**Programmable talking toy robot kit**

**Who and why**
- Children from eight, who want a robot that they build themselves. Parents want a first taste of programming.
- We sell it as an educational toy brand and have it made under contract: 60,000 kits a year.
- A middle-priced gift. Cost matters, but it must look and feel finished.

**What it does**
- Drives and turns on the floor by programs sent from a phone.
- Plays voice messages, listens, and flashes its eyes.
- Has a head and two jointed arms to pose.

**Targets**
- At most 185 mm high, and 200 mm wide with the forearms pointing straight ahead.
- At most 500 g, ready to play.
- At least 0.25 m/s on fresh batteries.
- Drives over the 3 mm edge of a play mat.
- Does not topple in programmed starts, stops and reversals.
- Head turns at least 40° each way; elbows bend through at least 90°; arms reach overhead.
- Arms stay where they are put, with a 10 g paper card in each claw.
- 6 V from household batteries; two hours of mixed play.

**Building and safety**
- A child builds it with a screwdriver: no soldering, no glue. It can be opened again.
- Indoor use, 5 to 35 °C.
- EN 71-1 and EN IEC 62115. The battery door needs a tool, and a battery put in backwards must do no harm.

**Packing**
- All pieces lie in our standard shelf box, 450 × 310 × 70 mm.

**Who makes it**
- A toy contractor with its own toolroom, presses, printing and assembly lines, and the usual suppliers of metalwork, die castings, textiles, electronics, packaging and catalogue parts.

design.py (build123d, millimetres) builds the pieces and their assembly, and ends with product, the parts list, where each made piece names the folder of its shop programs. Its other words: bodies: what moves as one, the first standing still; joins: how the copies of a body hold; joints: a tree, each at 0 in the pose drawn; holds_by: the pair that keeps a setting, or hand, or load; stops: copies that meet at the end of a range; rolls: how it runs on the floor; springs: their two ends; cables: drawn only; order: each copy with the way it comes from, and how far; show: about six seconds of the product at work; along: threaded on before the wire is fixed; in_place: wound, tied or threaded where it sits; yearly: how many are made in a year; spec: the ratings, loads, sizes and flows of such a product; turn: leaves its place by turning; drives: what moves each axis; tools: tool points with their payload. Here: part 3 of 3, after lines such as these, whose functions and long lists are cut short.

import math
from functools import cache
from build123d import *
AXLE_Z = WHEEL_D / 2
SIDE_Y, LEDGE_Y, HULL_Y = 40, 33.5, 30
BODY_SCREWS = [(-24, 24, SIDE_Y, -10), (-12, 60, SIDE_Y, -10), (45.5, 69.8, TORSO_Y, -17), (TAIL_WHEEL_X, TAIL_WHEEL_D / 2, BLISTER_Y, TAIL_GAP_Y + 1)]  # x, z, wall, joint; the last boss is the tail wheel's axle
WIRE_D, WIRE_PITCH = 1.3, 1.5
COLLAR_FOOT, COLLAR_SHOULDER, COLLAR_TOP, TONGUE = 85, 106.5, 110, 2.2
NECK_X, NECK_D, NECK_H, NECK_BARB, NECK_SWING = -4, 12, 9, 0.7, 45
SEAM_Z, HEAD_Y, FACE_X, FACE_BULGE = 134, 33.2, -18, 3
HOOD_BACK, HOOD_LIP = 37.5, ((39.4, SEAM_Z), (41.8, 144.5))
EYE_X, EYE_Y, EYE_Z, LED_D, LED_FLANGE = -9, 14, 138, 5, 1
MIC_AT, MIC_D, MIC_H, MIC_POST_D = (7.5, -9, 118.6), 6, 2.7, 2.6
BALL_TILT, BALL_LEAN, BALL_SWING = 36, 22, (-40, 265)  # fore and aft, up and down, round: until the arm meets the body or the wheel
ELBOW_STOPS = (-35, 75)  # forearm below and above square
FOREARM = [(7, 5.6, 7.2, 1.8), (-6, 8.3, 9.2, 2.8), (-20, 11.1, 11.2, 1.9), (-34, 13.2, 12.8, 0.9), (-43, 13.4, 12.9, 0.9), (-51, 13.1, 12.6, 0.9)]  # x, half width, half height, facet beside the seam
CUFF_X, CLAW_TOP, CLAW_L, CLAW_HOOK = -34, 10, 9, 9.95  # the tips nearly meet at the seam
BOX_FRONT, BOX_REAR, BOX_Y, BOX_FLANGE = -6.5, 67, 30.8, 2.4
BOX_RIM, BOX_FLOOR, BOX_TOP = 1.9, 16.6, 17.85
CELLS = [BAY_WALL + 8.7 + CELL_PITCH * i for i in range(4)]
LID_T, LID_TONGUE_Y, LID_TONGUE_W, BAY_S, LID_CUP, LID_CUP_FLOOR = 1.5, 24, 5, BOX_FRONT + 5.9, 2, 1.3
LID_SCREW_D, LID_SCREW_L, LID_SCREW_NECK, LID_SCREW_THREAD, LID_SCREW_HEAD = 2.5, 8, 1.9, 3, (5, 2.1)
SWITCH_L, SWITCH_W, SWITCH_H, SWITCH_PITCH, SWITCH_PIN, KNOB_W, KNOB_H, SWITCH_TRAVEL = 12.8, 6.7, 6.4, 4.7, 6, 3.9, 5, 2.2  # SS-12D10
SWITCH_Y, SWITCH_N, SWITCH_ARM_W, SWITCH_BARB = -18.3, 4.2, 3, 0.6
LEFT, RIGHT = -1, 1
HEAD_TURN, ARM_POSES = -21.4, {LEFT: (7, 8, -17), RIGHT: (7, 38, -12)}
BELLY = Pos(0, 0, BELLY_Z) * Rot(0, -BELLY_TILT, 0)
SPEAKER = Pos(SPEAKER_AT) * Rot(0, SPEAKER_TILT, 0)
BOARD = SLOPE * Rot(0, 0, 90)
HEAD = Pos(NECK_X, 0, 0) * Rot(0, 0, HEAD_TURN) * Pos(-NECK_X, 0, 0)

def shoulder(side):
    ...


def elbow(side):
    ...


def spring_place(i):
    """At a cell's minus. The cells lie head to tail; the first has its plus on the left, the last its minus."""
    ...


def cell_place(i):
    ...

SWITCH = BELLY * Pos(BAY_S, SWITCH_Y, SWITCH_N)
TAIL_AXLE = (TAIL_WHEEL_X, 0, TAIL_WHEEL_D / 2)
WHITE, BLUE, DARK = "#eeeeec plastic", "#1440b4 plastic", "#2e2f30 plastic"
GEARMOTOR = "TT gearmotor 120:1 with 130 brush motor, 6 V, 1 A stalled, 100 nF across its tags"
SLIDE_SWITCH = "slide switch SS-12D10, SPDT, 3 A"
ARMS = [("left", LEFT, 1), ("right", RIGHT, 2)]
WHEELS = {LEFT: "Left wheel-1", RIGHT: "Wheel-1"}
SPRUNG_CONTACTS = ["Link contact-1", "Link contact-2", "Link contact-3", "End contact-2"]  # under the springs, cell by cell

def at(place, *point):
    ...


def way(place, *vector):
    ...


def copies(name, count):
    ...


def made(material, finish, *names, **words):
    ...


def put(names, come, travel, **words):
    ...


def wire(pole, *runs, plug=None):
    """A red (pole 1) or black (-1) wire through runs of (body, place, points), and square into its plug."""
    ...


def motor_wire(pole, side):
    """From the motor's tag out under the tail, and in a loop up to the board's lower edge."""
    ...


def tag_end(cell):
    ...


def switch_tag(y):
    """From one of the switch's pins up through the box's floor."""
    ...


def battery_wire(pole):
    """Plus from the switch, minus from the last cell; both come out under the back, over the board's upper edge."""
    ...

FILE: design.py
def speaker_wire(pole):
    o = pole * WIRE_PITCH / 2
    tag = [(3.8, 9.5, 4 * o), (9, 9.5, 3 + 4 * o), (16, 9 + o, 17)]
    across = [(0, 6 + o, 68), (25, 2 + o, 63), (40, -1 + o, 60)]
    over = [(-2 + o, 46.5, 1.5), (-1.5 + o, 41, 5), (-2 + o, 32, 9), (2 + o, 26.3 + o, 13.7), (9, 26.5 + o, 17), (16.5, 30.5 - o, 17.5)]
    return wire(pole, ("frame", SPEAKER, tag), ("frame", Location(), across), ("frame", BOARD, over), plug="speaker")


def head_exit(y):
    """Through the slot under the hood."""
    return [(23, y, 133.3), (HOOD_BACK - 6.5, y, SEAM_Z - 0.7), (HOOD_BACK, y, 132.6), (HOOD_BACK + 4, y, 128)]


def eye_lead(pole, side):
    """The anode is the upper one."""
    return EYE_X + 5, side * EYE_Y, EYE_Z + pole * 1.25


def eye_link(pole):
    z = EYE_Z + pole * 2.5
    return wire(pole, ("head", HEAD, [eye_lead(pole, LEFT), (-0.5, -10, z), (1.5, 0, z), (-0.5, 10, z), eye_lead(pole, RIGHT)]))


def eye_wire(pole):
    """The head's wires hang in free loops over the back."""
    o = pole * WIRE_PITCH / 2
    inside = [eye_lead(pole, LEFT), (2, -12, EYE_Z + o), (9, -6.5, EYE_Z - 1 + o), *head_exit(-WIRE_PITCH - o)]
    loop = [(39, -12 - o, 119 + o), (43, 1 - o, 113 + o), (56, 8 - o, 103), (67, 8 - o, 87), (71.5, 5 - o, 69)]
    return wire(pole, ("head", HEAD, inside), ("frame", Location(), loop), plug="eyes")


def microphone_wire(pole):
    x, y, z = MIC_AT
    inside = [(x + pole, y, z + MIC_H + 1.5), (x + pole + 1, y + 1, z + 8), *head_exit(WIRE_PITCH - pole * WIRE_PITCH / 2)]
    red = [(37.5, -18, 119), (33.5, -20.5, 108), (38, -18, 97), (48, -7, 95), (59, 3, 94), (67.5, 9.5, 82), (71.5, 11.5, 69)]
    black = [(40.5, -9, 120), (45, 4, 114), (57, 11, 104), (69, 12, 87), (72.5, 14, 69)]
    return wire(pole, ("head", HEAD, inside), ("frame", Location(), red if pole > 0 else black), plug="microphone")


def harness():
    pairs = [w for pole in (1, -1) for w in (motor_wire(pole, LEFT), motor_wire(pole, RIGHT), battery_wire(pole), speaker_wire(pole), eye_wire(pole), eye_link(pole), microphone_wire(pole))]
    to_switch = [*switch_tag(SWITCH_Y - SWITCH_PITCH), (10.5, -25.8, 21.1), tag_end(0)]
    return [*pairs, wire(1, ("frame", BELLY, to_switch))]


def elbow_steps(name, side, n):
    return {"group": f"{name} elbow", "steps": [{"put": [f"Upper arm-{n}"]}, put(f"Elbow ring-{n}", way(elbow(side), 0, side, 0), 6)]}


def arm_steps(name, side, n):
    up, down, top, bottom = way(elbow(side), 0, 0, 1), way(elbow(side), 0, 0, -1), f"{name.title()} forearm top-1", f"{name.title()} forearm bottom-1"
    return {"group": f"{name} arm", "steps": [{"put": [bottom]}, put(f"@{name} elbow", up, 20), put(top, up, 20), put(f"Forearm screw-{n}", down, 18)]}


def wheel_steps(name, side, n):
    return {"group": f"{name} wheel", "steps": [{"put": [WHEELS[side]]}, put(f"Tyre-{n}", [0, -side, 0], 20), put(f"Cross rod-{n}", [0, -side, 0], 25)]}


def drive_steps(name, side, n):
    tied = [{"put": ["Cable tie-2"], "in_place": "tied"}] if side == RIGHT else []  # the factory ties both motors' leads together
    return {"group": f"{name} drive", "steps": [{"put": [f"Gearmotor-{n}", f"Gearmotor shaft-{n}"]}, *tied, put(f"Hub-{n}", [0, side, 0], 12)]}


def contact_steps(i):
    return {"group": f"sprung contact {i + 1}", "steps": [{"put": [SPRUNG_CONTACTS[i]]}, put(f"Cell spring-{i + 1}", way(spring_place(i), 0, 0, 1), 5)]}


FROM_RIGHT, FROM_LEFT, FROM_ABOVE, FROM_BELOW, FROM_BOARD = [0, 1, 0], [0, -1, 0], [0, 0, 1], way(BELLY, 0, 0, -1), way(BOARD, 0, 0, 1)
OVER_TAGS = way(BELLY, 0, 0, 2.2)
LID_SWING = 12
ALL_SOCKETS = [*copies("Socket", 2), "Battery socket-1", *copies("Small socket", 3)]
ALL_PLUGS = [*copies("Plug", 2), "Battery plug-1", *copies("Small plug", 3)]

product = {
    "name": "Programmable talking robot kit",
    "yearly": 60000,
    "pieces": {
        **made("ABS", WHITE, "Left body", "Right body", "Shield", "Upper head", "Lower head", "Battery lid"),
        **made("ABS", WHITE, "Battery box", set=True),
        **made("ABS", BLUE, "Headband", "Left earpiece", "Right earpiece", "Upper arm"),
        **made("ABS", DARK, "Collar", "Wheel", "Left wheel", "Left forearm top", "Left forearm bottom", "Right forearm top", "Right forearm bottom"),
        **made("PC", "#16223c plastic", "Visor"),  # smoked and translucent, so that the lights shine through
        **made("TPE", "#143c9c rubber", "Tyre"),
        **made("acetal (POM)", BLUE, "Cross rod"),
        **made("acetal (POM)", DARK, "Hub", "Tail wheel"),
        **made("steel DC01", "nickel", "End contact", "Link contact"),
        **made("spring steel", "nickel", "Cell spring"),
        **made("foam", "black foam", "Speaker gasket"),
        **made("FR4", "green", "Board"),
        "Gearmotor": {"bought": GEARMOTOR, "finish": "yellow plastic", "grams": 28},
        "Gearmotor shaft": {"bought": GEARMOTOR, "finish": "white plastic", "grams": 2},
        "Cell": {"bought": "CELL AA", "grams": 23},
        "Switch": {"bought": SLIDE_SWITCH, "finish": "zinc steel", "grams": 1.5},
        "Switch slider": {"bought": SLIDE_SWITCH, "finish": "black plastic", "grams": 0.1},
        "Speaker": {"bought": "speaker 28 mm 8 ohm 0.5 W", "finish": "black plastic", "grams": 6},
        "Light": {"bought": "LED 5", "finish": "clear"},
        "Microphone": {"bought": "electret microphone capsule 6 x 2.7, 3 V 0.5 mA", "finish": "aluminium", "grams": 0.3},
        "Socket": {"bought": "JST XH header B2B-XH-A, 3 A", "finish": "#e8e6dc plastic", "grams": 0.3},
        "Plug": {"bought": "JST XH plug XHP-2 with crimped contacts, 3 A", "finish": "#e8e6dc plastic", "grams": 0.3},
        "Battery socket": {"bought": "JST XH header B3B-XH-A, 3 A", "finish": "#e8e6dc plastic", "grams": 0.4},
        "Battery plug": {"bought": "JST XH plug XHP-3 with crimped contacts in its outer ways, 3 A", "finish": "#e8e6dc plastic", "grams": 0.3},
        "Small socket": {"bought": "JST PH header B2B-PH-K, 2 A", "finish": "#e8e6dc plastic", "grams": 0.2},
        "Small plug": {"bought": "JST PH plug PHR-2 with crimped contacts, 2 A", "finish": "#e8e6dc plastic", "grams": 0.2},
        "Body screw": {"bought": "TAPPING 2.9x9.5"},
        "Lid screw": {"bought": "captive pan head screw M2.5x8 with a 1.9 neck", "material": "cold-heading steel C10C", "finish": "zinc steel", "grams": 0.4,
                      "threads": [{"male": True, "d": LID_SCREW_D, "pitch": 0.45, "from": [0, 0, LID_SCREW_THREAD - LID_SCREW_L], "to": [0, 0, -LID_SCREW_L]}]},
        "Lid clip": {"bought": "DIN6799 1.9"},
        "Lid nut": {"bought": "ISO4032 M2.5"},
        "Forearm screw": {"bought": "TAPPING 2.2x6.5"},
        "Elbow ring": {"bought": "ORING 5.5x1.5"},
        "Cable tie": {"bought": "cable tie 2.5 wide, cut short", "material": "PA6", "finish": "black plastic", "grams": 0.1},
    },
    "bodies": {
        "frame": ["Left body-1", "Right body-1"],
        **{f"{name} wheel": [WHEELS[side], *(f"{piece}-{n}" for piece in ("Gearmotor shaft", "Hub", "Cross rod", "Tyre"))] for name, side, n in ARMS},
        "tail wheel": ["Tail wheel-1"],
        "head": ["Lower head-1", "Upper head-1", "Visor-1", *copies("Light", 2), "Microphone-1", "Headband-1", "Left earpiece-1", "Right earpiece-1", "Cable tie-1"],
        **{f"{name} upper arm": [f"Upper arm-{n}"] for name, _, n in ARMS},
        **{f"{name} forearm": [f"{name.title()} forearm top-1", f"{name.title()} forearm bottom-1", f"Elbow ring-{n}", f"Forearm screw-{n}"] for name, _, n in ARMS},
        "switch slider": ["Switch slider-1"],
    },
    "joins": [
        *(join for name, hand, n in ARMS for side in [name.title()] for join in (
            ["Shield-1", f"{side} body-1", "snap"],
            [f"Gearmotor-{n}", f"{side} body-1", "press"],  # a push fit that only locates it; the screwed halves trap both motors back to back
            [f"Hub-{n}", f"Gearmotor shaft-{n}", "press"],  # the flats drive it, and its flange is trapped inside the wall
            [f"Cross rod-{n}", f"Hub-{n}", "snap"],
            [f"Cross rod-{n}", WHEELS[hand], "snap"],  # pinching the split head frees the wheel, for the screws behind it
            [f"Tyre-{n}", WHEELS[hand], "press"],  # stretched on
            [f"Upper arm-{n}", f"{side} body-1", "snap"],  # forced against the socket's rim, the ball pops out unharmed
            [f"{side} earpiece-1", "Lower head-1", "snap"],
            [f"{side} earpiece-1", "Upper head-1", "snap"],
            [f"Light-{n}", "Visor-1", "press"],  # a push fit that may come out loose; a rib behind its flange is what holds it
        )),
        ["Upper head-1", "Lower head-1", "press"],  # a push fit that only locates it; the ear rings hoop the two shells together
        ["Lower head-1", "Collar-1", "snap"],
        ["Microphone-1", "Lower head-1", "press"],  # likewise; a post of the upper shell is what holds it
        *([part, "Battery box-1", "snap"] for part in (*copies("End contact", 2), *copies("Link contact", 3), "Switch-1")),
        *([spring, plate, "solder"] for spring, plate in zip(copies("Cell spring", len(CELLS)), SPRUNG_CONTACTS)),
        ["Battery box-1", "Lid nut-1", "stake"],  # the hexagon keys the nut, the lugs take the driver's push, and the screw draws it onto its seat
        ["Speaker gasket-1", "Speaker-1", "glue"],  # self-adhesive
        *([part, "Board-1", "solder"] for part in ALL_SOCKETS),
        *([a, b, "press"] for a, b in zip(ALL_PLUGS, ALL_SOCKETS)),  # the plug's own friction lock
    ],
    "joints": [
        *({"name": f"{name} wheel", "type": "hinge", "on": "frame", "moves": f"{name} wheel", "at": [0, side * SIDE_Y, AXLE_Z], "axis": FROM_LEFT} for name, side, _ in ARMS),
        {"name": "tail wheel", "type": "hinge", "on": "frame", "moves": "tail wheel", "at": TAIL_AXLE, "axis": FROM_LEFT},
        {"name": "neck", "type": "hinge", "on": "frame", "moves": "head", "at": [NECK_X, 0, COLLAR_TOP + NECK_H / 2], "axis": FROM_ABOVE,
         "range": [-NECK_SWING - HEAD_TURN, NECK_SWING - HEAD_TURN], "holds_by": ["Lower head-1", "Collar-1"]},
        *({"name": f"{name} shoulder", "type": "ball", "on": "frame", "moves": f"{name} upper arm", "at": at(shoulder(side), 0, 0, 0), "axis": way(shoulder(side), 0, 1, 0),
           "range": {"tilt": [-BALL_TILT, BALL_TILT], "lean": [-BALL_LEAN, BALL_LEAN], "turn": [end - ARM_POSES[side][1] for end in BALL_SWING]},
           "holds_by": [f"Upper arm-{n}", f"{name.title()} body-1"]} for name, side, n in ARMS),
        *({"name": f"{name} elbow", "type": "hinge", "on": f"{name} upper arm", "moves": f"{name} forearm", "at": at(elbow(side), 0, 0, 0), "axis": way(elbow(side), 0, 1, 0),
           "range": [stop - ARM_POSES[side][2] for stop in ELBOW_STOPS], "holds_by": [f"Elbow ring-{n}", f"Upper arm-{n}"]} for name, side, n in ARMS),
        {"name": "switch", "type": "slide", "on": "frame", "moves": "switch slider", "at": at(SWITCH, 0, 0, 0), "axis": FROM_RIGHT, "range": [0, SWITCH_TRAVEL]},
    ],
    "stops": [
        *({"joint": "neck", "at": end - HEAD_TURN, "between": ["Lower head-1", "Collar-1"]} for end in (-NECK_SWING, NECK_SWING)),
        *({"joint": f"{name} elbow", "at": stop - ARM_POSES[side][2], "between": [f"Upper arm-{n}", f"{name.title()} forearm {half}-1"]} for name, side, n in ARMS for stop, half in zip(ELBOW_STOPS, ("bottom", "top"))),
        *({"joint": "switch", "at": end, "between": ["Switch slider-1", "Switch-1"]} for end in (0, SWITCH_TRAVEL)),
    ],
    "springs": [{"copy": f"Cell spring-{i + 1}", "from": ["frame", at(spring_place(i), 0, 0, 0)], "to": ["frame", at(cell_place(i), 0, 0, 0)]} for i in range(len(CELLS))],
    # The controller ramps each start, stop and reversal at 1 m/s2; the tail lifts from 2.6 m/s2.
    "drives": [{"joint": f"{name} wheel", "by": [f"Gearmotor-{n}", f"Gearmotor shaft-{n}"], "rated": 0.04, "peak": 0.12, "speed": 540} for name, _, n in ARMS],
    "tools": [{"on": f"{name.title()} forearm bottom-1", "at": at(elbow(side), FOREARM[-1][0] - CLAW_L, 0, 0), "payload_kg": 0.01} for name, side, _ in ARMS],
    "rolls": {"along": [-1, 0, 0], "wheels": [["left wheel", "Tyre-1"], ["right wheel", "Tyre-2"], ["tail wheel", "Tail wheel-1"]]},
    # 6 V, 2.3 A at most: four AA cells, the slide switch (the only hard stop), the three-way battery plug, a resettable fuse and MOSFETs that block reversed cells.
    #   It feeds an interlocked MOSFET bridge, a pair and an XH plug for each motor (1 A stalled). The controller lets a bridge coast for 20 us between two states,
    #   reads its shunt, and cuts a motor that takes over 0.55 A for half a second. It also feeds the two blue eye lights, side by side behind one resistor (14 mA).
    # 3.3 V, 0.25 A at most, from a low-dropout regulator that holds down to 3.5 V: radio controller, voice memory, the amplifier with its pair to the speaker,
    #   and the filtered bias of the microphone's pair. Lights, speaker and microphone have PH plugs. There are no brakes, encoders or fans. All wires are 26 AWG.
    "cables": harness(),

    "order": [
        *(contact_steps(i) for i in range(len(CELLS))),
        {"group": "battery box", "steps": [
            {"put": ["Battery box-1"]},
            put("End contact-1", FROM_BELOW, 22),
            *(put(f"@sprung contact {i + 1}", FROM_BELOW, 22) for i in range(len(CELLS))),
            put(["Switch-1", "Switch slider-1"], FROM_BELOW, 14),
            put("Lid nut-1", way(BELLY, 0, 0, 1), 12),
        ]},
        {"group": "lid", "steps": [{"put": ["Battery lid-1"]}, put("Lid screw-1", FROM_BELOW, 12), put("Lid clip-1", way(BELLY, -1, 0, 0), 6)]},
        {"group": "speaker", "steps": [{"put": ["Speaker-1"]}, put("Speaker gasket-1", way(SPEAKER, -1, 0, 0), 5)]},
        {"group": "board", "steps": [{"put": ["Board-1"]}, put(ALL_SOCKETS, FROM_BOARD, 6)]},
        *(steps(*arm) for steps in (drive_steps, wheel_steps, elbow_steps, arm_steps) for arm in ARMS),
        # The factory makes the face, and ties its leads to the microphone's
        {"group": "face", "steps": [{"put": ["Visor-1"]}, put(copies("Light", 2), way(HEAD, 1, 0, 0), 12), {"put": ["Cable tie-1"], "in_place": "tied"}]},
        {"group": "head", "steps": [
            {"put": ["Lower head-1"]},
            put("Microphone-1", FROM_ABOVE, 32),
            put("@face", FROM_ABOVE, 25),
            put("Upper head-1", FROM_ABOVE, 40),
        ]},
        {"put": ["Left body-1"]},
        put("@battery box", FROM_RIGHT, 40),
        {"put": ["@left drive"], "path": [[0, 25.2, 0], OVER_TAGS, [0, 57, 0]]},
        {"put": ["@right drive"], "path": [[0, 6.2, 0], OVER_TAGS, [0, 30, 0]]},
        put("@speaker", FROM_RIGHT, 30),
        put(["Tail wheel-1", "Collar-1"], FROM_RIGHT, 30),
        put("@board", FROM_RIGHT, 35),
        put("Right body-1", FROM_RIGHT, 60),
        put(copies("Body screw", len(BODY_SCREWS)), FROM_RIGHT, 65),
        put("Shield-1", [-1, 0, 0], 40),
        put("@left wheel", FROM_LEFT, 20),
        put("@right wheel", FROM_RIGHT, 20),
        put("@left arm", FROM_LEFT, 20),
        put("@right arm", FROM_RIGHT, 20),
        put("@head", FROM_ABOVE, 20),
        put("Headband-1", FROM_ABOVE, 15),
        put("Left earpiece-1", way(HEAD, 0, -1, 0), 12),
        put("Right earpiece-1", way(HEAD, 0, 1, 0), 12),
        put(ALL_PLUGS, FROM_BOARD, 12),
        put(copies("Cell", len(CELLS)), FROM_BELOW, 22),
        put("@lid", way(BELLY * Rot(0, -LID_SWING, 0), -1, 0, -0.1), 15, turn={"at": at(BELLY, BOX_REAR, 0, BOX_RIM + LID_CUP), "axis": FROM_LEFT, "angle": LID_SWING}),
    ],
    "show": [
        {"move": {"roll": 150}, "seconds": 1.5},
        {"move": {"neck": 55, "left elbow": 70, "right elbow": 70}, "seconds": 1},
        {"light": True, "seconds": 0.5},
        {"move": {"neck": -HEAD_TURN, "left shoulder.turn": 80, "left elbow": 20, "right shoulder.turn": 40}, "seconds": 1},
        {"move": {"neck": 0, "left shoulder.turn": 0, "right shoulder.turn": 0, "left elbow": 0, "right elbow": 0}, "seconds": 1},
        {"move": {"roll": 0}, "seconds": 1.5},
    ],
    "spec": {"grams": 420, "volts": 6},
}
